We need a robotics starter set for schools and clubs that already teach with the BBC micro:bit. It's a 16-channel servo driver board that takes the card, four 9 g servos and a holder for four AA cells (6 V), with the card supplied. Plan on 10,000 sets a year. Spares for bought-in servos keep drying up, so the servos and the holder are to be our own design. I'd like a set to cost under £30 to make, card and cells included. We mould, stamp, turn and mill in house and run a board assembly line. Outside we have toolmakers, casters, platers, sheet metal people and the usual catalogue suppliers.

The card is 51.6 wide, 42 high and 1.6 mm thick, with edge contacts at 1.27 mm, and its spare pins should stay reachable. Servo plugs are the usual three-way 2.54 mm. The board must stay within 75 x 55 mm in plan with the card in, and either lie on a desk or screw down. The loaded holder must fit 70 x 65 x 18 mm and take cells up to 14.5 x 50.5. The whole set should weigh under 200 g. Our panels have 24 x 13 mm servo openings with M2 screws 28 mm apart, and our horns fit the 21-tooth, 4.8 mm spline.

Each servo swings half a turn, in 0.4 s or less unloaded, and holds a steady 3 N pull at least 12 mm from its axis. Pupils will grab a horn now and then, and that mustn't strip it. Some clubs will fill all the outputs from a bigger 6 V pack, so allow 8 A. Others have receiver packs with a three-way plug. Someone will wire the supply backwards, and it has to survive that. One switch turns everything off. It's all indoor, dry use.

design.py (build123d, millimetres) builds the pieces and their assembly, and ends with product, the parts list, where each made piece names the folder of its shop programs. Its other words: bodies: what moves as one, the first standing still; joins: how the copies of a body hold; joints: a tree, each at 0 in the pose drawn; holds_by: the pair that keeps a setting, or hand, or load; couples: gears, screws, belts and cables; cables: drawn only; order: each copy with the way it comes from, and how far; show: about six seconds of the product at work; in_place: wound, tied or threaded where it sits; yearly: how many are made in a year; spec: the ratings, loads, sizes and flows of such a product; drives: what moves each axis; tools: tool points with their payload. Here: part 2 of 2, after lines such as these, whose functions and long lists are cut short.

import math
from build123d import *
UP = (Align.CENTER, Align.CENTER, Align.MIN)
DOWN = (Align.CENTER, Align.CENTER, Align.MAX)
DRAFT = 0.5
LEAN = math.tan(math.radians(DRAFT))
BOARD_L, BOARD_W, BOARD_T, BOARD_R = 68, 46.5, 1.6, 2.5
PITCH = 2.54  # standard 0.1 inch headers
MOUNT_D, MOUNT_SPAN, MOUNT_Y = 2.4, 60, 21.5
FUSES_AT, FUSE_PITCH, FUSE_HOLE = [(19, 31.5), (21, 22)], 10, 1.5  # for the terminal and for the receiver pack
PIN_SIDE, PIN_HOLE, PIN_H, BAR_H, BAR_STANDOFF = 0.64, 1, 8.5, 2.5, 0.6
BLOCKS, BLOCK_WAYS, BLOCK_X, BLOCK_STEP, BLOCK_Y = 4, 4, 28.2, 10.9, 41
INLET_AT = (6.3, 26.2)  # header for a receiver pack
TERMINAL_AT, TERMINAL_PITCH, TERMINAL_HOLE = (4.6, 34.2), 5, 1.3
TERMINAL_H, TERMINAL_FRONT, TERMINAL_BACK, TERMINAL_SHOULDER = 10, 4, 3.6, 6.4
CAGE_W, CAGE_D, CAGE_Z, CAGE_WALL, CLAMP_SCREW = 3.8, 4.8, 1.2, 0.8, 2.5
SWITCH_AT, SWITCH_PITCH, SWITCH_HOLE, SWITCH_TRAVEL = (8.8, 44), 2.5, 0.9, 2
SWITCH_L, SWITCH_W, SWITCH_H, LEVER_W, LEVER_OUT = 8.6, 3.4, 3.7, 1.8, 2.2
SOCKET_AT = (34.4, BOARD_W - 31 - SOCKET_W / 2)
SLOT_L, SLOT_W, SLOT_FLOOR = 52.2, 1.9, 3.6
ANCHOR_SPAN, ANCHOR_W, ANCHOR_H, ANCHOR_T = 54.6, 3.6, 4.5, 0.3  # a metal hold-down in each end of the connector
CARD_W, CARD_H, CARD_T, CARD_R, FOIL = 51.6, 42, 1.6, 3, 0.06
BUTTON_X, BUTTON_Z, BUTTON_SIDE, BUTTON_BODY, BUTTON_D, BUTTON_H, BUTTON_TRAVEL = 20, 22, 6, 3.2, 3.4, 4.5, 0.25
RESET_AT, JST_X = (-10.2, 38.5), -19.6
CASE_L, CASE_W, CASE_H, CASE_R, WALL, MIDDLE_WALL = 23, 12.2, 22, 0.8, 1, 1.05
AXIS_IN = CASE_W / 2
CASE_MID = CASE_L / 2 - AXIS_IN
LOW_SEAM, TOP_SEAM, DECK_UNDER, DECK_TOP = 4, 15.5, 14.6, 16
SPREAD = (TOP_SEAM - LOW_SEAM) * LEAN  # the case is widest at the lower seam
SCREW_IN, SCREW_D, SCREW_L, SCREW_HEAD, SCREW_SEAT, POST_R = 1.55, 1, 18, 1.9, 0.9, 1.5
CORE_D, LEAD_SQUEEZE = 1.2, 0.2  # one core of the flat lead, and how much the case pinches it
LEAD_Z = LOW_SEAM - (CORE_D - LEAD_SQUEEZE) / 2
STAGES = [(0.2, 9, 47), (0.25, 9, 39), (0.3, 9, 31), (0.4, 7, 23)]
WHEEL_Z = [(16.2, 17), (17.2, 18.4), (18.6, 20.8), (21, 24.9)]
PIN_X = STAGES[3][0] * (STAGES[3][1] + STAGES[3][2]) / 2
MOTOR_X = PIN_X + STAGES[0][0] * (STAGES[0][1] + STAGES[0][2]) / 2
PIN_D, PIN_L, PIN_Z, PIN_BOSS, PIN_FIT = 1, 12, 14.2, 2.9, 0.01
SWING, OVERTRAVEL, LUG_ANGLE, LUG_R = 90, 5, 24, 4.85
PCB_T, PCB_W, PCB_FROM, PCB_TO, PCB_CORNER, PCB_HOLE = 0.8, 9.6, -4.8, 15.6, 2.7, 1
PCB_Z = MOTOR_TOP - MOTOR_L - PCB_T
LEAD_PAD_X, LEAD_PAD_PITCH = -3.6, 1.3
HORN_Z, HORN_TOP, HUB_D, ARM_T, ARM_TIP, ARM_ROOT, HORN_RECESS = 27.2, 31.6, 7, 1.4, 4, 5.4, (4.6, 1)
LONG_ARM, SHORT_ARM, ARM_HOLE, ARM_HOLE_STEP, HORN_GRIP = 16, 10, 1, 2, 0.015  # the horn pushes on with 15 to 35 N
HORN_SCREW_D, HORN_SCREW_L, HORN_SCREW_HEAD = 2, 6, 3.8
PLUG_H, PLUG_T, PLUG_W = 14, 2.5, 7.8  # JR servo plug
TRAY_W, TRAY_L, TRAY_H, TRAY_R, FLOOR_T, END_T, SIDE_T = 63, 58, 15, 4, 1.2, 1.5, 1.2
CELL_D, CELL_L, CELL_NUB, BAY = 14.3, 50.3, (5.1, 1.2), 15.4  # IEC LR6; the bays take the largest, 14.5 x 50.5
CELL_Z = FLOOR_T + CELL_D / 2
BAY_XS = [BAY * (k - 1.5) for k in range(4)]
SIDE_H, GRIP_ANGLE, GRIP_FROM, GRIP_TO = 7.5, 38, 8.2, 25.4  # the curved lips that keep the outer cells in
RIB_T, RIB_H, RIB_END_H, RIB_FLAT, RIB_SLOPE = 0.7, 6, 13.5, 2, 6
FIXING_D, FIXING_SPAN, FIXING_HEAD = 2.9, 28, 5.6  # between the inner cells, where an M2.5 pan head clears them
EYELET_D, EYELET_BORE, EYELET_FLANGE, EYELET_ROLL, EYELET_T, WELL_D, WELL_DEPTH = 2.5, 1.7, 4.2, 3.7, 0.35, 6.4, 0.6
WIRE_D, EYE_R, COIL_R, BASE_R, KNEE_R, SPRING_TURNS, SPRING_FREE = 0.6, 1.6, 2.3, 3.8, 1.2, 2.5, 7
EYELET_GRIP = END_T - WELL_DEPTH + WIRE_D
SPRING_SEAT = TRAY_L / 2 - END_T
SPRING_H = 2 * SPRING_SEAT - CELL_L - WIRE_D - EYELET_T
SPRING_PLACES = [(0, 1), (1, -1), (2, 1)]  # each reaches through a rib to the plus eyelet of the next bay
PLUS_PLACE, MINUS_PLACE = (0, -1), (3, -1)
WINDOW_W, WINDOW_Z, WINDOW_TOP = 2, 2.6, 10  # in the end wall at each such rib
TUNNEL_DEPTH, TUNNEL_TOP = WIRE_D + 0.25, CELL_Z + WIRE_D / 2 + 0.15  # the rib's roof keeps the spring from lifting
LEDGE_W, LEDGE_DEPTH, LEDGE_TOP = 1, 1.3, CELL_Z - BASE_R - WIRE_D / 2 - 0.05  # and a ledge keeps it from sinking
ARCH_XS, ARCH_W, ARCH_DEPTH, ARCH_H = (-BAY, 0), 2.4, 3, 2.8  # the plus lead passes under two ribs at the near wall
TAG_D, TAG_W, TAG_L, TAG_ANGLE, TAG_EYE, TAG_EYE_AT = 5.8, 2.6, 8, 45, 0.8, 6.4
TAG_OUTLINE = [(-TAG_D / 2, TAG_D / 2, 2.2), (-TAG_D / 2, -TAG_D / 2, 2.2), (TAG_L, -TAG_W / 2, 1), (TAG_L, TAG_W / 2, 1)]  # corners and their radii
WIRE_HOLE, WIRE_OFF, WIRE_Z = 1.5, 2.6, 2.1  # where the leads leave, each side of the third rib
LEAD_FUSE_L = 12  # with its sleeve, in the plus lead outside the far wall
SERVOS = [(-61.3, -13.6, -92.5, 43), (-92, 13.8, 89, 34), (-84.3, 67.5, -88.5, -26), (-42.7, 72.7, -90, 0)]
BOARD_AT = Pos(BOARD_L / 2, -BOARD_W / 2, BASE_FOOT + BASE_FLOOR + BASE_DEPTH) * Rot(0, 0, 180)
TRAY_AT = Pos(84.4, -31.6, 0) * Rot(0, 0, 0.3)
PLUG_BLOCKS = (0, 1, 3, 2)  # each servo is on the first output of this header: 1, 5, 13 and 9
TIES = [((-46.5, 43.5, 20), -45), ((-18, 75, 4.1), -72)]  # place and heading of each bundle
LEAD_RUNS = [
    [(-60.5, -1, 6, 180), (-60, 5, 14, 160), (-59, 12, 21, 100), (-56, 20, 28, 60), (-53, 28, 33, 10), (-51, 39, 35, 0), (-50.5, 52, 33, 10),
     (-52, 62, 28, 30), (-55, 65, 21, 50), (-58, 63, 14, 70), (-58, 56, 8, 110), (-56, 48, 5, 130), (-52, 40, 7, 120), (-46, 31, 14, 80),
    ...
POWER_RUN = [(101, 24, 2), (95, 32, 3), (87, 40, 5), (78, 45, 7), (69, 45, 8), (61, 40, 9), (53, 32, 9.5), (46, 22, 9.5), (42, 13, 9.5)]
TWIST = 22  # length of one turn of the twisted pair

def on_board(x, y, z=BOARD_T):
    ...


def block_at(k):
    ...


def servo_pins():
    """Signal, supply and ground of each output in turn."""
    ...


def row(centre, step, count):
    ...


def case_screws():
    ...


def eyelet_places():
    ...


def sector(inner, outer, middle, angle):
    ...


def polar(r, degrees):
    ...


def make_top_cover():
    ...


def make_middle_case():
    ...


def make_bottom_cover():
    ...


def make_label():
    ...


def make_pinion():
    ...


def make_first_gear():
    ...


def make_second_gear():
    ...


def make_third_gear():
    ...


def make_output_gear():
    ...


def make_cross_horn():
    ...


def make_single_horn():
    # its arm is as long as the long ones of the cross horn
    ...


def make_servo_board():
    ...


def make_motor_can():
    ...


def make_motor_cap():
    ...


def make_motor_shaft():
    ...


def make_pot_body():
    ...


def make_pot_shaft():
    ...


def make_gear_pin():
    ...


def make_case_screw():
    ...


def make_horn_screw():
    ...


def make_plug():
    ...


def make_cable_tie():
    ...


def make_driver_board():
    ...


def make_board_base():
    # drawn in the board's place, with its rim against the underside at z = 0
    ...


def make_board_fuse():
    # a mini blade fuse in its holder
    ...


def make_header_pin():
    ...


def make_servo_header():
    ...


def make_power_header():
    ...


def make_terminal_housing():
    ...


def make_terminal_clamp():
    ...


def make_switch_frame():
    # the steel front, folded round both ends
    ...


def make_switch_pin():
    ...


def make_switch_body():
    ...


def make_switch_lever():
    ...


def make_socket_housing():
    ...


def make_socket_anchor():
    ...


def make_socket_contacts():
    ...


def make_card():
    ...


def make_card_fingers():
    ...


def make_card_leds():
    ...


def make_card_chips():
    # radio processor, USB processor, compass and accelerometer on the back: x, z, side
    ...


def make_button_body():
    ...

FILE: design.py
def make_button_frame():
    with BuildPart() as frame:
        with BuildSketch(Plane.XY.offset(BUTTON_BODY)):
            RectangleRounded(BUTTON_SIDE, BUTTON_SIDE, 0.4)
            Circle(BUTTON_D / 2 + 0.05, mode=Mode.SUBTRACT)
            with GridLocations(BUTTON_SIDE - 1.6, BUTTON_SIDE - 1.6, 2, 2):
                Circle(0.5, mode=Mode.SUBTRACT)
        extrude(amount=0.25)
        with GridLocations(4.5, BUTTON_SIDE + 1, 2, 2):  # solder legs
            Box(0.8, 1, 0.8, align=UP)
    return frame.part


def make_button_cap():
    with BuildPart() as cap:
        with Locations((0, 0, BUTTON_BODY - 1)):
            Cylinder(BUTTON_D / 2, BUTTON_H - BUTTON_BODY + 1, align=UP)
        fillet(cap.edges().group_by(Axis.Z)[-1], 0.3)
    return cap.part


def make_usb_socket():
    # micro-B receptacle, mouth up
    with BuildPart() as shell:
        with BuildSketch() as outline:
            Rectangle(7.5, 2.5, align=(Align.CENTER, Align.MIN))
            chamfer(outline.vertices().group_by(Axis.Y)[0], 0.8)
            fillet(outline.vertices().group_by(Axis.Y)[-1], 0.6)
        extrude(amount=-5.6)
        offset(amount=-0.3, openings=shell.faces().sort_by(Axis.Z)[-1])
        with Locations((0, 1.5, -0.8)):
            Box(5, 0.6, 4.6, align=DOWN)  # tongue
    return shell.part


def make_battery_socket():
    # two-way JST PH socket, mouth up
    with BuildPart() as socket:
        Box(8, 5.2, 7, align=(Align.CENTER, Align.MIN, Align.MAX))
        with Locations((0, 2.6, 0)):
            Box(5, 3.6, 5, align=DOWN, mode=Mode.SUBTRACT)
        with Locations((0, 5, 0)):
            Box(2, 2, 4, align=DOWN, mode=Mode.SUBTRACT)  # keyway
        with Locations((-1, 2.2, -1.5), (1, 2.2, -1.5)):
            Box(0.5, 0.5, 3.6, align=DOWN)
    return socket.part


# ======== Battery holder


def grip_window():
    """Section of the room under a lip, which is moulded through the floor."""
    x, r = BAY_XS[-1], TRAY_W / 2 - SIDE_T - BAY_XS[-1]
    tip = x + polar(r, GRIP_ANGLE)[0]
    with BuildSketch(Plane.XZ) as window:
        Polygon((tip - 0.7, 0), (x + r + CELL_Z * LEAN, 0), (x + r, CELL_Z), (tip - 0.25, CELL_Z), align=None)
    return window.sketch


def tray_rib():
    """A rib between two cells, which ties both end walls to the floor."""
    half = [(SPRING_SEAT - y, z) for y, z in ((-0.5, FLOOR_T), (-0.5, RIB_END_H), (RIB_FLAT, RIB_END_H), (RIB_FLAT + RIB_SLOPE, RIB_H))]
    with BuildPart() as rib:
        with BuildSketch(Plane.YZ):
            Polygon(*half, *[(-y, z) for y, z in reversed(half)], align=None)
        extrude(amount=RIB_T, both=True)
        with BuildSketch(Plane.XZ):
            with Locations((0, FLOOR_T)):
                Trapezoid(RIB_T + 2 * (RIB_END_H - FLOOR_T) * LEAN, RIB_END_H - FLOOR_T, 90 - DRAFT, align=(Align.CENTER, Align.MIN))
        extrude(amount=TRAY_L, both=True, mode=Mode.INTERSECT)
    return rib.part


def link_way(bay, end):
    """The window in an end wall and the tunnel behind it, by which a spring's link passes through the rib to the next bay."""
    with BuildPart() as room:
        with BuildSketch(Plane.YZ.offset(BAY_XS[bay] + BAY / 2)):
            corners = ((-END_T, WINDOW_Z), (TUNNEL_DEPTH, WINDOW_Z), (TUNNEL_DEPTH, TUNNEL_TOP), (0, TUNNEL_TOP), (0, WINDOW_TOP), (-END_T, WINDOW_TOP))
            Polygon(*[(end * (SPRING_SEAT - y + (z - CELL_Z) * LEAN * (y == 0)), z) for y, z in corners[::-end]], align=None)
        extrude(amount=WINDOW_W / 2, both=True)
    return room.part


def lead_arch(x):
    """The way under a rib, which is moulded through the floor."""
    with BuildPart() as room:
        with BuildSketch():
            with Locations((x, ARCH_DEPTH / 2 - SPRING_SEAT - 0.1)):
                Rectangle(ARCH_W, ARCH_DEPTH)
        extrude(amount=ARCH_H, taper=DRAFT)
    return room.part


def make_tray():
    half, outer_r = TRAY_W / 2, TRAY_W / 2 - BAY_XS[-1]
    with BuildPart() as tray:
        with BuildSketch(Plane.XZ) as wall:  # end walls and what lies between them
            Polygon((-half - CELL_Z * LEAN, 0), (half + CELL_Z * LEAN, 0), (half - (TRAY_H - CELL_Z) * LEAN, TRAY_H), ((TRAY_H - CELL_Z) * LEAN - half, TRAY_H), align=None)
            fillet(wall.vertices().group_by(Axis.Y)[-1], TRAY_R)
        extrude(amount=TRAY_L / 2, both=True)
        with BuildSketch(Plane.XY.offset(FLOOR_T)):
            Rectangle(TRAY_W - 2 * SIDE_T - 0.2, 2 * SPRING_SEAT - 2 * (CELL_Z - FLOOR_T) * LEAN)
        extrude(amount=TRAY_H, taper=-DRAFT, mode=Mode.SUBTRACT)
        with BuildSketch(Plane.XY.offset(SIDE_H)):  # low side walls
            Rectangle(2 * TRAY_W, 2 * SPRING_SEAT - 2 * (CELL_Z - SIDE_H) * LEAN)
        extrude(amount=TRAY_H, taper=-DRAFT, mode=Mode.SUBTRACT)
        with BuildPart(mode=Mode.PRIVATE) as lip:
            with BuildSketch(Plane.XZ.offset(GRIP_FROM)):
                add(sector(outer_r - SIDE_T, outer_r, GRIP_ANGLE / 2, GRIP_ANGLE).moved(Pos(BAY_XS[-1], CELL_Z)))
                Polygon((half - SIDE_T - 0.1, SIDE_H), (half + (CELL_Z - SIDE_H) * LEAN, SIDE_H), (half, CELL_Z), (half - SIDE_T - 0.1, CELL_Z), align=None)
            extrude(amount=GRIP_TO - GRIP_FROM)
            with BuildSketch(Plane.YZ):  # its ends slope and are rounded
                with Locations((-(GRIP_FROM + GRIP_TO) / 2, SIDE_H)):
                    side = Trapezoid(GRIP_TO - GRIP_FROM, outer_r * math.sin(math.radians(GRIP_ANGLE)) + CELL_Z - SIDE_H + 0.1, 85, align=(Align.CENTER, Align.MIN))
                fillet(side.vertices().group_by(Axis.Y)[-1], 1.5)
            extrude(amount=TRAY_W, mode=Mode.INTERSECT)
        window = extrude(Pos(0, -GRIP_FROM, 0) * grip_window(), GRIP_TO - GRIP_FROM, dir=(0, -1, 0), mode=Mode.PRIVATE)
        for turn in (Rot(0, 0, 0), Rot(0, 0, 180)):
            for shift in (Pos(0, 0, 0), Pos(0, GRIP_FROM + GRIP_TO, 0)):
                add(turn * shift * lip.part)
                add(turn * shift * window, mode=Mode.SUBTRACT)
        with GridLocations(BAY, 1, 3, 1):
            add(tray_rib())
        for bay, end in SPRING_PLACES:
            with BuildSketch(Plane.XY.offset(FLOOR_T)):
                with Locations((BAY_XS[bay], end * SPRING_SEAT)):
                    Rectangle(LEDGE_W, 2 * LEDGE_DEPTH)
            extrude(amount=LEDGE_TOP - FLOOR_T, taper=DRAFT)
            add(link_way(bay, end), mode=Mode.SUBTRACT)
        for x in ARCH_XS:
            add(lead_arch(x), mode=Mode.SUBTRACT)
        with Locations(*[(0, y, FLOOR_T) for y in row(0, FIXING_SPAN, 2)]):  # fixing holes; the rib makes way for the heads
            Cylinder(FIXING_D / 2, FLOOR_T, align=DOWN, mode=Mode.SUBTRACT)
            Cone(FIXING_HEAD / 2, FIXING_HEAD / 2 + 0.3, RIB_H, align=UP, mode=Mode.SUBTRACT)
        for bay, end in eyelet_places():  # a well and a hole for each eyelet
            with Locations(Plane((BAY_XS[bay], end * TRAY_L / 2, CELL_Z), z_dir=(0, end, 0))):
                CounterBoreHole(EYELET_D / 2 + 0.05, WELL_D / 2, WELL_DEPTH, END_T + 0.2)
        with Locations(*[Plane((x, TRAY_L / 2, WIRE_Z), z_dir=(0, 1, 0)) for x in row(BAY, 2 * WIRE_OFF, 2)]):
            Hole(WIRE_HOLE / 2, END_T + 0.2)
    return tray.part


def conical_spring(start, heading, moves):
    """A wire that lies flat from start through the moves (a number is a straight, a pair a bend's angle and radius, positive to the left)
    and then winds up from the base circle to the cell. It is drawn as fitted."""
    here = Vector(*start, WIRE_D / 2)
    section = Plane(here, z_dir=(*polar(1, heading), 0))
    with BuildPart() as wire:
        with BuildLine() as path:
            for move in moves:
                if isinstance(move, tuple):
                    angle, r = move
                    side = math.copysign(90, angle)
                    centre = here + Vector(polar(r, heading + side))
                    here = ThreePointArc(*[centre + Vector(polar(r, heading - side + angle * part)) for part in (0, 0.5, 1)]) @ 1
                    heading += angle
                else:
                    here = Line(here, here + Vector(polar(move, heading))) @ 1
            turns = [k / 12 for k in range(round(12 * SPRING_TURNS) + 7)]  # the last half turn lies flat on the cell
            Spline(*[coil_point(heading - 90, turn) for turn in turns], tangents=[polar(1, heading), polar(1, heading + 360 * turns[-1])])
        with BuildSketch(section):
            Circle(WIRE_D / 2)
        sweep(path=path.wire())
    return wire.part


def coil_point(angle, turn):
    part = min(turn / SPRING_TURNS, 1)
    return Vector(*polar(BASE_R + (COIL_R - BASE_R) * part, angle + 360 * turn), WIRE_D / 2 + (SPRING_H - WIRE_D) * part)


def make_cell_spring():
    # An eye in the next bay, a straight that crosses the rib at the cells' axis, and a knee into the base turn
    slope = math.degrees(math.asin(2 * EYE_R / BAY))
    knee = math.degrees(math.acos((EYE_R - KNEE_R) / (BASE_R + KNEE_R)))
    straight = BAY * math.cos(math.radians(slope)) - (BASE_R + KNEE_R) * math.sin(math.radians(knee))
    x, y = polar(EYE_R, slope)
    return conical_spring((x - BAY, y), slope + 90, [(270, EYE_R), straight, (-180 + knee, KNEE_R), (180, BASE_R)])


def make_terminal_link():
    # The minus terminal's spring, with its eye in the middle
    return conical_spring((0, EYE_R), 180, [(270, EYE_R), (180, (EYE_R + BASE_R) / 2), (90, BASE_R)])


def make_eyelet():
    # as set; the flange bears on z = 0 and the rolled end is the cell's contact
    with BuildPart() as eyelet:
        Cylinder(EYELET_FLANGE / 2, EYELET_T, align=DOWN)
        Cylinder(EYELET_D / 2, EYELET_GRIP, align=UP)
        with Locations((0, 0, EYELET_GRIP)):
            Cylinder(EYELET_ROLL / 2, EYELET_T, align=UP)
        Hole(EYELET_BORE / 2)
        ends = eyelet.edges().filter_by(GeomType.CIRCLE).group_by(Axis.Z)
        fillet(ends[0] + ends[-1], 0.2)
    return eyelet.part


def make_solder_tag():
    with BuildPart() as tag:
        with BuildSketch() as outline:
            Polygon(*[corner[:2] for corner in TAG_OUTLINE], align=None)
            for x, y, r in TAG_OUTLINE:
                fillet(outline.vertices().sort_by_distance((x, y))[0], r)
            Circle(EYELET_D / 2 + 0.05, mode=Mode.SUBTRACT)
            with Locations((TAG_EYE_AT, 0)):
                Circle(TAG_EYE / 2, mode=Mode.SUBTRACT)
        extrude(amount=WIRE_D)
    return tag.part


def make_lead_fuse():
    # drawn as its sleeve, with the lead running through
    with BuildPart() as fuse:
        Cylinder(WIRE_Z, LEAD_FUSE_L, rotation=(90, 0, 0))
        Cylinder(WIRE_HOLE / 2, 2 * LEAD_FUSE_L, rotation=(90, 0, 0), mode=Mode.SUBTRACT)
    return fuse.part


def make_cell():
    with BuildPart() as cell:
        Cylinder(CELL_D / 2, CELL_L - CELL_NUB[1], align=UP)
        fillet(cell.edges().filter_by(GeomType.CIRCLE), 0.6)
        Cylinder(CELL_NUB[0] / 2, CELL_L, align=UP)
        fillet(cell.edges().group_by(Axis.Z)[-1], 0.3)
    return cell.part


# ======== Places

SERVO_AT = [Pos(x, y, 0) * Rot(0, 0, heading) for x, y, heading, _ in SERVOS]
SOCKET_PLACE = on_board(*SOCKET_AT) * Rot(0, 0, 180)
CARD_AT = SOCKET_PLACE * Pos(0, 0, SLOT_FLOOR)
BUTTONS_AT = [CARD_AT * Pos(x, -CARD_T / 2, BUTTON_Z) * Rot(90, 0, 0) for x in (-BUTTON_X, BUTTON_X)]
BUTTONS_AT += [CARD_AT * Pos(RESET_AT[0], CARD_T / 2, RESET_AT[1]) * Rot(-90, 0, 90)]
TERMINAL_PLACE = on_board(*TERMINAL_AT) * Rot(0, 0, -90)
PLUGS_AT = [on_board(row(block_at(k)[0], PITCH, BLOCK_WAYS)[0], BLOCK_Y, BOARD_T + BAR_H) * Rot(0, 0, 180) for k in PLUG_BLOCKS]
SHAFT_XS = [MOTOR_X, PIN_X, 0, PIN_X, 0]  # rotor, first, second and third gear, output


def shafts_at(k):
    """Rotor, gears and output of servo k, each turned so that its teeth mesh with the next."""
    angles = [SERVOS[k][3]]
    for stage in (3, 2, 1, 0):
        _, pinion, wheel = STAGES[stage]
        line = 0 if SHAFT_XS[stage] > SHAFT_XS[stage + 1] else 180
        angles.insert(0, line + 180 + 180 / pinion - (angles[0] - line) * wheel / pinion)
    return [SERVO_AT[k] * Pos(x, 0, 0) * Rot(0, 0, angle % 360) for x, angle in zip(SHAFT_XS, angles)]


def label_at(k, side):
    z = (LOW_SEAM + TOP_SEAM) / 2
    return SERVO_AT[k] * Pos(CASE_MID, 0, z) * Rot(0, 0, 90 + 90 * side) * Pos(0, -CASE_W / 2 - SPREAD / 2, 0) * Rot(90 - DRAFT, 0, 0)


def on_wall(bay, end):
    """On the inside of an end wall: z points at the cell, and -x along the wall toward the next bay."""
    return TRAY_AT * Plane((BAY_XS[bay], end * SPRING_SEAT, CELL_Z), x_dir=(-1, 0, 0), z_dir=(0, -end, 0)).location * Rot(end * DRAFT, 0, 0)


def cell_at(bay):
    plus = 1 if bay % 2 else -1
    return TRAY_AT * Plane((BAY_XS[bay], plus * (SPRING_H - SPRING_SEAT), CELL_Z), z_dir=(0, plus, 0)).location


TAG_AT = on_wall(*PLUS_PLACE) * Rot(0, 0, TAG_ANGLE - 180)

# ======== Leads


def spot(place, *point):
    return (place * Pos(*point)).position


def way(place, *direction):
    return spot(place, *direction) - place.position


def cable(finish, points, start, end):
    """A core through the points, leaving along start and arriving along end."""
    inner = [(b - a).normalized() + (c - b).normalized() for a, b, c in zip(points, points[1:], points[2:])]
    through = [["table", list(p), list(d.normalized())] for p, d in zip(points, [start, *inner, end])]
    return {"d": CORE_D, "finish": finish, "through": through}


def bundle(tie, on, back):
    """Three passes through a tie, with the flat cable on edge, and a loop at each end."""
    (x, y, z), heading = tie
    gap, r, sag = CORE_D + 0.1, 5, min(z - 2.2, 4)
    loop = lambda cx, cy, drop, angles: [(cx + polar(r, a)[0], cy + polar(r, a)[1], -drop) for a in angles]
    turns = [(0, gap, 0), *loop(on - r, 2.5 - r, sag, (90, 45, 0, -45, -90, -120)), (on / 4, -1.2, -sag / 3), (0, 0, 0),
             *loop(r - back, 0.5 - r, 1, (90, 135, 180, 225, 270, 300)), (-back / 4, -2.8, -0.5), (0, -gap, 0)]
    return [(*spot(Pos(x, y, z) * Rot(0, 0, heading), *turn), -90) for turn in turns]


def servo_lead(k):
    """Brown, red and orange, from the pads of servo k through the notch in its case to its plug."""
    run = [point for entry in LEAD_RUNS[k] for point in (bundle(TIES[k - 2], *entry) if len(entry) == 2 else [entry])]
    servo, plug = SERVO_AT[k], PLUGS_AT[k]
    middle = [spot(servo, -AXIS_IN - 1, 0, LEAD_Z), *[Vector(*point[:3]) for point in run], spot(plug, 0, 0, PLUG_H + 0.5)]
    across = []
    for before, after, point in zip(middle, middle[2:], run):
        along = (after - before).normalized()
        across.append(Vector(0, 0, 1).cross(along).normalized().rotate(Axis((0, 0, 0), along), point[3]))
    return [cable(finish, [spot(servo, LEAD_PAD_X, side * LEAD_PAD_PITCH, PCB_Z + PCB_T + CORE_D / 2), spot(servo, -AXIS_IN - 1, side * CORE_D, LEAD_Z),
                           *[p + a * side * CORE_D for p, a in zip(middle[1:], across)], spot(plug, 0, side * PITCH, PLUG_H + 0.5), spot(plug, 0, side * PITCH, PLUG_H - 2.4)],
                  way(servo, -1, 0, 0), Vector(0, 0, -1))
            for side, finish in ((1, "#6a3430 plastic"), (0, "#d81e1e plastic"), (-1, "#f59a23 plastic"))]


def power_lead(finish, side):
    """From the tag (side -1) under two ribs, or from the terminal spring (1); then beside the third rib, through the far wall and twisted to the terminal block."""
    x, near = BAY + side * WIRE_OFF, -SPRING_SEAT
    if side < 0:
        start = spot(TAG_AT, TAG_EYE_AT, 0, WIRE_D + CORE_D / 2)
        floor = [(ARCH_XS[0], near + 1.8), (BAY_XS[1], near + 2.1), (ARCH_XS[1], near + 1.9), (BAY_XS[2], near + 0.8), (x - 1.4, near + 1.5), (x, near + 4.5), (x, near + 9)]
    else:
        start = spot(on_wall(*MINUS_PLACE), 0, -BASE_R - CORE_D / 2, WIRE_D + CORE_D / 4)
        floor = [(x + 2, near + 1.6), (x, near + 4.5), (x, near + 9)]
    outside = [(x, TRAY_L / 2 + y) for y in (1, LEAD_FUSE_L + 3, LEAD_FUSE_L + 6)]  # straight through the fuse
    inside = [start, *[spot(TRAY_AT, *at, WIRE_Z) for at in (*floor, (x, 0), (x, TRAY_L / 2 - 4), *outside)]]
    run = Spline(*POWER_RUN)
    count = round(6 * run.length / TWIST)
    twisted = [run @ (k / count) + Vector(0, 0, 1).cross(run % (k / count)).normalized().rotate(Axis((0, 0, 0), run % (k / count)), -60 * k) * -side * (CORE_D / 2 + 0.05)
               for k in range(1, count - 1)]
    clamp = [spot(TERMINAL_PLACE, -side * TERMINAL_PITCH / 2, y, CAGE_Z + CAGE_WALL + CORE_D / 2) for y in (-TERMINAL_FRONT - 0.5, -CLAMP_SCREW / 2)]
    return cable(finish, inside + twisted + clamp, inside[1] - start, way(TERMINAL_PLACE, 0, 1, 0))


if __name__ == "__main__":
    four = range(len(SERVOS))
    shafts = [shafts_at(k) for k in four]
    top_cover, middle_case, bottom_cover, label = make_top_cover(), make_middle_case(), make_bottom_cover(), make_label()
    pinion, first_gear, second_gear, third_gear, output_gear = make_pinion(), make_first_gear(), make_second_gear(), make_third_gear(), make_output_gear()
    cross_horn, single_horn, servo_board, gear_pin = make_cross_horn(), make_single_horn(), make_servo_board(), make_gear_pin()
    motor_can, motor_cap, motor_shaft, pot_body, pot_shaft = make_motor_can(), make_motor_cap(), make_motor_shaft(), make_pot_body(), make_pot_shaft()
    case_screw, horn_screw, plug, cable_tie = make_case_screw(), make_horn_screw(), make_plug(), make_cable_tie()
    servo_header, header_pin, terminal_clamp, switch_pin = make_servo_header(), make_header_pin(), make_terminal_clamp(), make_switch_pin()
    button_body, button_frame, button_cap = make_button_body(), make_button_frame(), make_button_cap()
    socket_anchor, cell_spring, eyelet, cell, board_fuse = make_socket_anchor(), make_cell_spring(), make_eyelet(), make_cell(), make_board_fuse()
    assembly = Compound(children=[
        BOARD_AT * make_driver_board(),  # Driver board-1
        BOARD_AT * make_board_base(),  # Board base-1
        *[on_board(x, MOUNT_Y) * horn_screw for x in row(BOARD_L / 2, MOUNT_SPAN, 2)],  # Base screw
        SOCKET_PLACE * make_socket_housing(),  # Edge connector-1
        SOCKET_PLACE * make_socket_contacts(),  # Edge connector contacts-1
        *[SOCKET_PLACE * Pos(x, 0, 0) * socket_anchor for x in row(0, ANCHOR_SPAN, 2)],  # Edge connector anchor
        *[on_board(*block_at(k)) * servo_header for k in range(BLOCKS)],  # Servo header
        *[on_board(*at) * header_pin for at in servo_pins()],  # Servo header pin
        on_board(*INLET_AT) * make_power_header(),  # Power header-1
        *[on_board(x, INLET_AT[1]) * header_pin for x in row(INLET_AT[0], PITCH, 3)],  # Power header pin
        TERMINAL_PLACE * make_terminal_housing(),  # Terminal block-1
        *[TERMINAL_PLACE * Pos(x, 0, 0) * terminal_clamp for x in row(0, TERMINAL_PITCH, 2)],  # Terminal block clamp
        on_board(*SWITCH_AT) * make_switch_body(),  # Power switch-1
        on_board(*SWITCH_AT) * make_switch_frame(),  # Power switch frame-1
        *[on_board(x, SWITCH_AT[1]) * switch_pin for x in row(SWITCH_AT[0], SWITCH_PITCH, 3)],  # Power switch pin
        on_board(*SWITCH_AT) * Pos(-SWITCH_TRAVEL / 2, 0, 0) * make_switch_lever(),  # Power switch lever-1
        on_board(*FUSES_AT[0]) * board_fuse,  # Main fuse-1
        on_board(*FUSES_AT[1]) * board_fuse,  # Receiver fuse-1
        CARD_AT * make_card(),  # Card-1
        CARD_AT * make_card_fingers(),  # Card fingers-1
        CARD_AT * make_card_leds(),  # Card LEDs-1
        CARD_AT * make_card_chips(),  # Card chips-1
        CARD_AT * Pos(0, CARD_T / 2, CARD_H + 1) * make_usb_socket(),  # Card USB socket-1
        CARD_AT * Pos(JST_X, CARD_T / 2, CARD_H) * make_battery_socket(),  # Card battery socket-1
        *[place * button_body for place in BUTTONS_AT],  # Card button
        *[place * button_frame for place in BUTTONS_AT],  # Card button frame
        *[place * button_cap for place in BUTTONS_AT],  # Card button cap
        *[place * bottom_cover for place in SERVO_AT],  # Bottom cover
        *[place * middle_case for place in SERVO_AT],  # Middle case
        *[place * top_cover for place in SERVO_AT],  # Top cover
        *[label_at(k, side) * label for k in four for side in (-1, 1)],  # Label
        *[place * Pos(x, y, SCREW_SEAT) * Rot(180, 0, 0) * case_screw for place in SERVO_AT for x, y in case_screws()],  # Case screw
        *[place * Pos(0, 0, PCB_Z) * servo_board for place in SERVO_AT],  # Servo board
        *[place * Pos(MOTOR_X, 0, 0) * motor_can for place in SERVO_AT],  # Motor
        *[place * Pos(MOTOR_X, 0, 0) * motor_cap for place in SERVO_AT],  # Motor end cap
        *[s[0] * motor_shaft for s in shafts],  # Motor shaft
        *[s[0] * pinion for s in shafts],  # Pinion
        *[place * pot_body for place in SERVO_AT],  # Potentiometer
        *[s[4] * pot_shaft for s in shafts],  # Potentiometer shaft
        *[place * Pos(PIN_X, 0, PIN_Z) * gear_pin for place in SERVO_AT],  # Gear pin
        *[s[1] * first_gear for s in shafts],  # First gear
        *[s[2] * second_gear for s in shafts],  # Second gear
        *[s[3] * third_gear for s in shafts],  # Third gear
        *[s[4] * output_gear for s in shafts],  # Output gear
        *[s[4] * cross_horn for s in shafts[:2]],  # Cross horn
        *[s[4] * single_horn for s in shafts[2:]],  # Single horn
        *[s[4] * Pos(0, 0, HORN_TOP - HORN_RECESS[1]) * horn_screw for s in shafts[2:]],  # Horn screw
        *[place * plug for place in PLUGS_AT],  # Servo plug
        *[Pos(at) * Rot(0, 0, heading) * cable_tie for at, heading in TIES],  # Cable tie
        TRAY_AT * make_tray(),  # Tray-1
        *[on_wall(*at) * cell_spring for at in SPRING_PLACES],  # Cell spring
        on_wall(*MINUS_PLACE) * make_terminal_link(),  # Terminal link-1
        TAG_AT * make_solder_tag(),  # Solder tag-1
        *[on_wall(bay, end) * Pos(0, 0, WELL_DEPTH - END_T) * eyelet for bay, end in eyelet_places()],  # Eyelet
        *[cell_at(bay) * cell for bay in range(4)],  # Cell
        TRAY_AT * Pos(BAY - WIRE_OFF, TRAY_L / 2 + 2 + LEAD_FUSE_L / 2, WIRE_Z) * make_lead_fuse(),  # Lead fuse-1
    ])

# ======== The product

NUMBERS = range(1, len(SERVOS) + 1)
HORNS = ["Cross horn-1", "Cross horn-2", "Single horn-1", "Single horn-2"]
SHAFTS = ["rotor", "first gear", "second gear", "third gear", "output"]
GEARS = ["Pinion", "First gear", "Second gear", "Third gear", "Output gear"]
CASE_FINISH = "#2a46d2 translucent plastic"
CARD = "BBC micro:bit V1 microcontroller card, 3 V, with 25 LEDs, two buttons and a reset button"
SOCKET = "edge connector for micro:bit, 40 ways at 1.27, gold-flashed jaws, upright, surface mount, two soldered hold-downs"
BLOCK = "pin header 3x4, 2.54 mm pitch, straight, 3 A"
INLET = "pin header 1x3, 2.54 mm pitch, straight, 3 A"
TERMINAL = "screw terminal for a circuit board, black, 2 ways at 5 mm, 300 V, 10 A"
SWITCH = "slide switch SPDT, 8.6 x 3.4, 2 mm travel, right angle, 0.3 A"
FUSE = "mini blade fuse in its holder for a circuit board"
MOTOR = "brushed DC motor 10 x 8 x 12, 6 V, 27000 rpm, stall 0.9 mN m at 0.65 A, nylon end cap, flatted shaft 0.8"
POT = "servo potentiometer 5k linear, 9 mm, two snap hooks, flatted stainless shaft 1.2 that slides in its rotor"
SPRING = f"conical battery spring for AA cells, nickel-plated music wire {WIRE_D}, free length {SPRING_FREE}, 2.1 N/mm"
CARD_PARTS = ["Card-1", "Card fingers-1", "Card LEDs-1", "Card chips-1", "Card USB socket-1", "Card battery socket-1",
              *[f"Card button{part}-{n}" for part in ("", " frame", " cap") for n in (1, 2, 3)]]
HEADERS = {f"Servo header-{k + 1}": [f"Servo header pin-{3 * BLOCK_WAYS * k + i + 1}" for i in range(3 * BLOCK_WAYS)] for k in range(BLOCKS)}
HEADERS["Power header-1"] = [f"Power header pin-{n}" for n in (1, 2, 3)]
CLAMPS = ["Terminal block clamp-1", "Terminal block clamp-2"]
SWITCH_PINS = [f"Power switch pin-{n}" for n in (1, 2, 3)]
ANCHORS = ["Edge connector anchor-1", "Edge connector anchor-2"]
ABOVE, BELOW = [0, 0, 1], [0, 0, -1]


def bought(name, material, finish, grams, **more):
    return {"bought": name, "material": material, "finish": finish, "grams": grams, **more}


def made(folder, material, finish, **more):
    return {"folder": folder, "material": material, "finish": finish, **more}


def put(copies, side, travel):
    return {"put": copies, "from": list(side), "travel": travel}


def servo_screws(n):
    return [f"Case screw-{4 * n - i}" for i in range(4)]


def servo_steps(n):
    # The gears are greased before the top cover goes on, and the lead is soldered and laid in its notch before the bottom cover
    return [
        {"group": f"motor {n}", "steps": [{"put": [f"Motor-{n}", f"Motor end cap-{n}", f"Motor shaft-{n}"]}, put([f"Pinion-{n}"], ABOVE, 5)]},
        {"group": f"servo {n}", "steps": [
            {"put": [f"Middle case-{n}"]},
            put([f"@motor {n}"], BELOW, 20),
            put([f"Potentiometer-{n}", f"Potentiometer shaft-{n}"], BELOW, 25),
            *[put([f"{piece}-{n}"], ABOVE, 15) for piece in ("Gear pin", *GEARS[1:], "Top cover")],
            put([f"Servo board-{n}"], BELOW, 5),
            put([f"Bottom cover-{n}"], BELOW, 8),
            put(servo_screws(n), BELOW, 22),
            *[put([f"Label-{2 * n - i}"], way(SERVO_AT[n - 1], 0, side, 0), 5) for i, side in ((1, -1), (0, 1))]]},
        put([f"@servo {n}"], ABOVE, 40),
        put([HORNS[n - 1]], ABOVE, 8),
    ]


def servo_joints(n):
    place, angle = SERVO_AT[n - 1], SERVOS[n - 1][3]
    joints = [{"name": f"{shaft} {n}", "type": "hinge", "on": "table", "moves": f"{shaft} {n}", "at": list(spot(place, x, 0, WHEEL_Z[min(i, 3)][0])), "axis": ABOVE}
              for i, (shaft, x) in enumerate(zip(SHAFTS, SHAFT_XS))]
    joints[-1] |= {"name": f"servo {n}", "range": [-SWING - angle, SWING - angle]}
    return joints[::-1]


def servo_couples(n):
    joints = [f"{shaft} {n}" for shaft in SHAFTS[:-1]] + [f"servo {n}"]
    return [{"follows": joints[i], "drive": joints[i + 1], "ratio": -STAGES[i][2] / STAGES[i][1], "between": [f"{GEARS[i]}-{n}", f"{GEARS[i + 1]}-{n}"]} for i in (3, 2, 1, 0)]


def servo_joins(n):
    # Pin and motor are light push fits, shut in by the covers; the plug holds by its spring sockets and pulls off
    pairs = [("Motor", "Middle case", "press"), ("Potentiometer", "Middle case", "snap"), ("Gear pin", "Middle case", "press"), ("Pinion", "Motor shaft", "press"),
             ("Output gear", "Potentiometer shaft", "press"), ("Servo board", "Motor end cap", "solder"), ("Servo board", "Potentiometer", "solder")]
    return [*[[f"{a}-{n}", f"{b}-{n}", how] for a, b, how in pairs], [HORNS[n - 1], f"Output gear-{n}", "press"],
            *[[f"Label-{2 * n - i}", f"Middle case-{n}", "glue"] for i in (0, 1)],
            *[[f"Servo plug-{n}", pin, "press"] for pin in HEADERS[f"Servo header-{PLUG_BLOCKS[n - 1] + 1}"][:3]]]


def sweep_to(*angles):
    return {f"servo {n}": angle - SERVOS[n - 1][3] for n, angle in zip(NUMBERS, angles)}


def thread_in(n):
    """A spring goes in tilted, eye first through its tunnel, and is swung down on to its ledge."""
    place, tilt = on_wall(*SPRING_PLACES[n - 1]), 38
    (bay, end), along = SPRING_PLACES[n - 1], way(TRAY_AT, -1, 0, 0)
    pivot = spot(TRAY_AT, BAY_XS[bay] + BAY / 2, end * SPRING_SEAT, CELL_Z)
    out = along * 8.6 + Vector(0, 0, 4.3)
    return {"put": [f"Cell spring-{n}"], "turn": {"at": list(pivot), "axis": list(way(place, 0, 0, -end)), "angle": tilt}, "path": [list(out), [0, 0, 15]]}


CONTACTS = ["Solder tag-1", "Terminal link-1", "Cell spring-1", "Cell spring-2", "Cell spring-3"]  # what each eyelet holds
OUTWARD = [way(TRAY_AT, 0, end, 0) for _, end in eyelet_places()]

product = {
    "name": "16-servo driver board with card, four micro servos and battery holder",
    "yearly": 10000,
    "pieces": {
        "Driver board": made("driver_board", "FR4", "black plastic"),
        "Board base": made("board_base", "ABS", "black plastic"),
        "Base screw": {"bought": f"TAPPING {HORN_SCREW_D}x{HORN_SCREW_L}"},
        "Edge connector": bought(SOCKET, "pa6, glass-filled", "#3c3f4a plastic", 2.8),
        "Edge connector contacts": bought(SOCKET, "phosphor bronze", "tin", 0.4, flexible=True),
        "Edge connector anchor": bought(SOCKET, "brass", "tin", 0.05),
        "Servo header": bought(BLOCK, "pbt, glass-filled", "black plastic", 0.25),
        "Servo header pin": bought(BLOCK, "brass", "gold", 0.04),
        "Power header": bought(INLET, "pbt, glass-filled", "black plastic", 0.06),
        "Power header pin": bought(INLET, "brass", "tin", 0.04),
        "Terminal block": bought(TERMINAL, "pa66", "black plastic", 0.5),
        "Terminal block clamp": bought(TERMINAL, "brass", "tin", 0.65),
        "Power switch": bought(SWITCH, "pa6", "black plastic", 0.13),
        "Power switch frame": bought(SWITCH, "steel", "nickel", 0.06),
        "Power switch pin": bought(SWITCH, "brass", "tin", 0.02),
        "Power switch lever": bought(SWITCH, "pom", "black plastic", 0.03),
        "Main fuse": bought(f"{FUSE}, 10 A", "pa66", "#d81e1e plastic", 2),
        "Receiver fuse": bought(f"{FUSE}, 3 A", "pa66", "#7a4fb0 plastic", 2),
        "Card": bought(CARD, "FR4", "#343b44 plastic", 6.2),
        "Card fingers": bought(CARD, "copper", "gold", 0.2),
        "Card LEDs": bought(CARD, "epoxy", "#f2f0dc plastic", 0.05),
        "Card chips": bought(CARD, "epoxy", "black plastic", 0.2),
        "Card USB socket": bought(CARD, "stainless steel", "stainless steel", 0.25),
        "Card battery socket": bought(CARD, "pa66", "#f1efd8 plastic", 0.3),
        "Card button": bought(CARD, "pa6", "#7a5248 plastic", 0.15),
        "Card button frame": bought(CARD, "stainless steel", "stainless steel", 0.07),
        "Card button cap": bought(CARD, "pom", "#26282c plastic", 0.03),
        "Top cover": made("top_cover", "ABS", CASE_FINISH),
        "Middle case": made("middle_case", "ABS", CASE_FINISH),
        "Bottom cover": made("bottom_cover", "ABS", CASE_FINISH),
        "Label": made("label", "PET", "#dfe1e8 plastic"),
        "Case screw": {"bought": f"TAPPING {SCREW_D}x{SCREW_L}"},
        "Servo board": made("servo_board", "FR4", "green plastic"),
        "Motor": bought(MOTOR, "steel", "nickel", 3.25),
        "Motor end cap": bought(MOTOR, "pa66", "black plastic", 0.15),  # with its brass tabs
        "Motor shaft": bought(MOTOR, "steel", "steel", 0.06),
        "Pinion": made("pinion", "PA6", "white plastic"),
        "Potentiometer": bought(POT, "pa6", "#8fd46a plastic", 0.55),
        "Potentiometer shaft": bought(POT, "stainless steel 420", "stainless steel", 0.2),  # it is also the lower bearing of the output gear
        "Gear pin": bought(f"hardened and ground dowel pin {PIN_D} x {PIN_L}, ISO 8734", "bearing steel 100Cr6", "steel", 0.07),
        "First gear": made("first_gear", "PA6", "white plastic"),
        "Second gear": made("second_gear", "PA6", "white plastic"),
        "Third gear": made("third_gear", "acetal (POM)", "white plastic"),
        "Output gear": made("output_gear", "acetal (POM)", "white plastic"),
        "Cross horn": made("cross_horn", "PA6", "white plastic"),
        "Single horn": made("single_horn", "PA6", "white plastic"),
        "Horn screw": {"bought": f"TAPPING {HORN_SCREW_D}x{HORN_SCREW_L}"},

        "Servo plug": bought("JR servo plug, 3 crimp sockets at 2.54, 3 A", "pa66", "black plastic", 0.35),
        "Cable tie": bought("cable tie 2.5 x 100, nylon, 80 N", "pa66", "white plastic", 0.15, flexible=True),
        "Tray": made("tray", "PP", "#1c1d20 plastic"),
        "Cell spring": bought(f"{SPRING}, double mount, eye {BAY} from its axis", "spring steel", "nickel", 0.2, flexible=True),
        "Terminal link": bought(f"{SPRING}, interior mount, eye on its axis", "spring steel", "nickel", 0.19, flexible=True),
        "Solder tag": made("solder_tag", "brass C260", "tin"),
        "Eyelet": made("eyelet", "brass C260", "nickel", set=True),
        "Cell": {"bought": "CELL AA", "finish": "#eef1f6 plastic", "grams": 23},
        "Lead fuse": bought("axial fuse 3 A, soldered into the lead under a shrink sleeve", "epoxy", "black plastic", 0.3, flexible=True),
    },
    "bodies": {
        "table": ["Driver board-1"],
        **{f"rotor {n}": [f"Motor shaft-{n}", f"Pinion-{n}"] for n in NUMBERS},
        **{f"{shaft} {n}": [f"{gear}-{n}"] for n in NUMBERS for shaft, gear in zip(SHAFTS[1:4], GEARS[1:4])},
        **{f"output {n}": [f"Output gear-{n}", f"Potentiometer shaft-{n}", HORNS[n - 1], *[f"Horn screw-{n - 2}"] * (n > 2)] for n in NUMBERS},
        "switch lever": ["Power switch lever-1"],
        **{f"button {n}": [f"Card button cap-{n}"] for n in (1, 2, 3)},
    },
    "joins": [
        *[[part, "Driver board-1", "solder"] for part in ("Edge connector contacts-1", *ANCHORS, *CLAMPS, *SWITCH_PINS, "Main fuse-1", "Receiver fuse-1")],
        *[join for bar, pins in HEADERS.items() for pin in pins for join in ([pin, bar, "press"], [pin, "Driver board-1", "solder"])],
        ["Edge connector contacts-1", "Card-1", "clamp"],  # spring contacts, from which the card pulls out by hand
        *[[part, "Card-1", "solder"] for part in CARD_PARTS[2:] if "cap" not in part],
        *[join for n in NUMBERS for join in servo_joins(n)],
        *[[f"Eyelet-{n + 1}", part, "stake"] for n, part in enumerate(CONTACTS)],
        *[[f"Cell-{n}", "Tray-1", "snap"] for n in (1, 4)],
        *[[f"Cell-{n}", "Tray-1", "rests"] for n in (2, 3)],
    ],
    "joints": [
        *[joint for n in NUMBERS for joint in servo_joints(n)],
        {"name": "power", "type": "slide", "on": "table", "moves": "switch lever", "at": list(spot(on_board(*SWITCH_AT), 0, 0, SWITCH_H / 2)),
         "axis": list(way(BOARD_AT, 1, 0, 0)), "range": [0, SWITCH_TRAVEL], "holds_by": ["Power switch lever-1", "Power switch-1"]},
        *[{"name": name, "type": "slide", "on": "table", "moves": f"button {n + 1}", "at": list(spot(place, 0, 0, BUTTON_H)), "axis": list(way(place, 0, 0, -1)),
           "range": [0, BUTTON_TRAVEL]} for n, (name, place) in enumerate(zip(("button A", "button B", "reset"), BUTTONS_AT))],
    ],
    "couples": [couple for n in NUMBERS for couple in servo_couples(n)],
    # 0.9 mN m at stall x 256 x 0.65 for four plastic stages is 0.15 N m; 27000 rpm / 256 is 630 degrees a second.
    # At stall the teeth bend with 58 MPa in the last stage (acetal yields at 68) and 38 in the third (nylon, 45 moist to 70 dry); at the rated torque, with a third of that.
    "drives": [{"joint": f"servo {n}", "by": [f"Motor-{n}", f"Motor shaft-{n}"], "rated": 0.05, "peak": 0.15, "speed": 600, "brake": False} for n in NUMBERS],
    # The load is a pull of 3 N at the horn's outer hole, with the servo screwed down by its ears
    "tools": [{"on": HORNS[n - 1], "at": list(spot(shafts_at(n - 1)[4], ARM_HOLE_STEP - LONG_ARM, 0, HORN_TOP)), "payload_kg": 0.3} for n in NUMBERS],
    # Battery, 6 V: four AA cells in series, by the red and black pair to the terminal block; 2.75 A with all four servos stalled and the logic on. The red lead has a 3 A fuse.
    # Servo rail, 6 V, 10 A: from the terminal block through the 10 A fuse, or from the power header through the 3 A one, and the MOSFETs that block a reversed supply and that the power switch works, to the middle pin of all 16 outputs. The switch is the only stop.
    # Logic rail, 3.3 V, 0.15 A: from the servo rail through a diode and the regulator to the PWM chip and, by the edge connector, to the card.
    # Motors 1 to 4, 0.65 A each at stall: DRV8837 bridge (1.8 A) on the servo's own board, fed by its lead from outputs 1, 5, 13 and 9 (brown ground, red supply, orange pulse).
    # Potentiometers 1 to 4: soldered to the same board, fed by its 3.3 V regulator (5 mA) and read by its ATtiny13A. There are no brakes.
    "cables": [*[core for k in range(len(SERVOS)) for core in servo_lead(k)], power_lead("#e0305a plastic", -1), power_lead("black plastic", 1)],
    "order": [
        {"group": "driver board", "steps": [
            {"put": ["Driver board-1"]},
            put(["Edge connector-1", "Edge connector contacts-1", *ANCHORS], ABOVE, 12),
            *[put([bar, *pins], ABOVE, 12) for bar, pins in HEADERS.items()],
            put(["Terminal block-1", *CLAMPS], ABOVE, 15),
            put(["Power switch-1", "Power switch frame-1", "Power switch lever-1", *SWITCH_PINS], ABOVE, 12),
            put(["Main fuse-1", "Receiver fuse-1"], ABOVE, 12),
            put(["Board base-1"], BELOW, 8),
            put(["Base screw-1", "Base screw-2"], ABOVE, 10)]},
        put(["@driver board"], ABOVE, 20),
        *[step for n in NUMBERS for step in servo_steps(n)],
        put(["Horn screw-1", "Horn screw-2"], ABOVE, 8),
        {"group": "holder", "steps": [
            {"put": ["Tray-1"]},
            put(CONTACTS[:2], ABOVE, 20),
            *[thread_in(n) for n in (1, 2, 3)],
            *[put([f"Eyelet-{n}"], side, 6) for n, side in enumerate(OUTWARD, 1)]]},
        put(["@holder"], ABOVE, 20),
        put(CARD_PARTS, ABOVE, 12),
        put([f"Servo plug-{n}" for n in NUMBERS], ABOVE, 10),
        # the ties, and the sleeve of the fuse, close round the leads where they lie
        {"put": ["Cable tie-1", "Cable tie-2", "Lead fuse-1"], "in_place": "tied"},
        # each cell is tilted in, minus end first against its spring
        put(["Cell-1", "Cell-4"], ABOVE, 20),
        put(["Cell-2", "Cell-3"], ABOVE, 20),
    ],
    "show": [
        {"light": True, "seconds": 0.3},
        {"move": {"button A": BUTTON_TRAVEL}, "seconds": 0.2},
        {"move": {"button A": 0, **sweep_to(0, 0, 0, 0)}, "seconds": 0.8},
        {"move": sweep_to(SWING, -SWING, SWING, -SWING), "seconds": 1.2},
        {"move": sweep_to(-SWING, SWING, -SWING, SWING), "seconds": 2},
        {"move": sweep_to(*[servo[3] for servo in SERVOS]), "seconds": 1.5},
    ],
    # The mass is an estimate: board 31 with its base and the fuses, card 8, servos 4 x 9, holder 15 and cells 4 x 23 grams.
    "spec": {"grams": 180, "volts": 6},
}
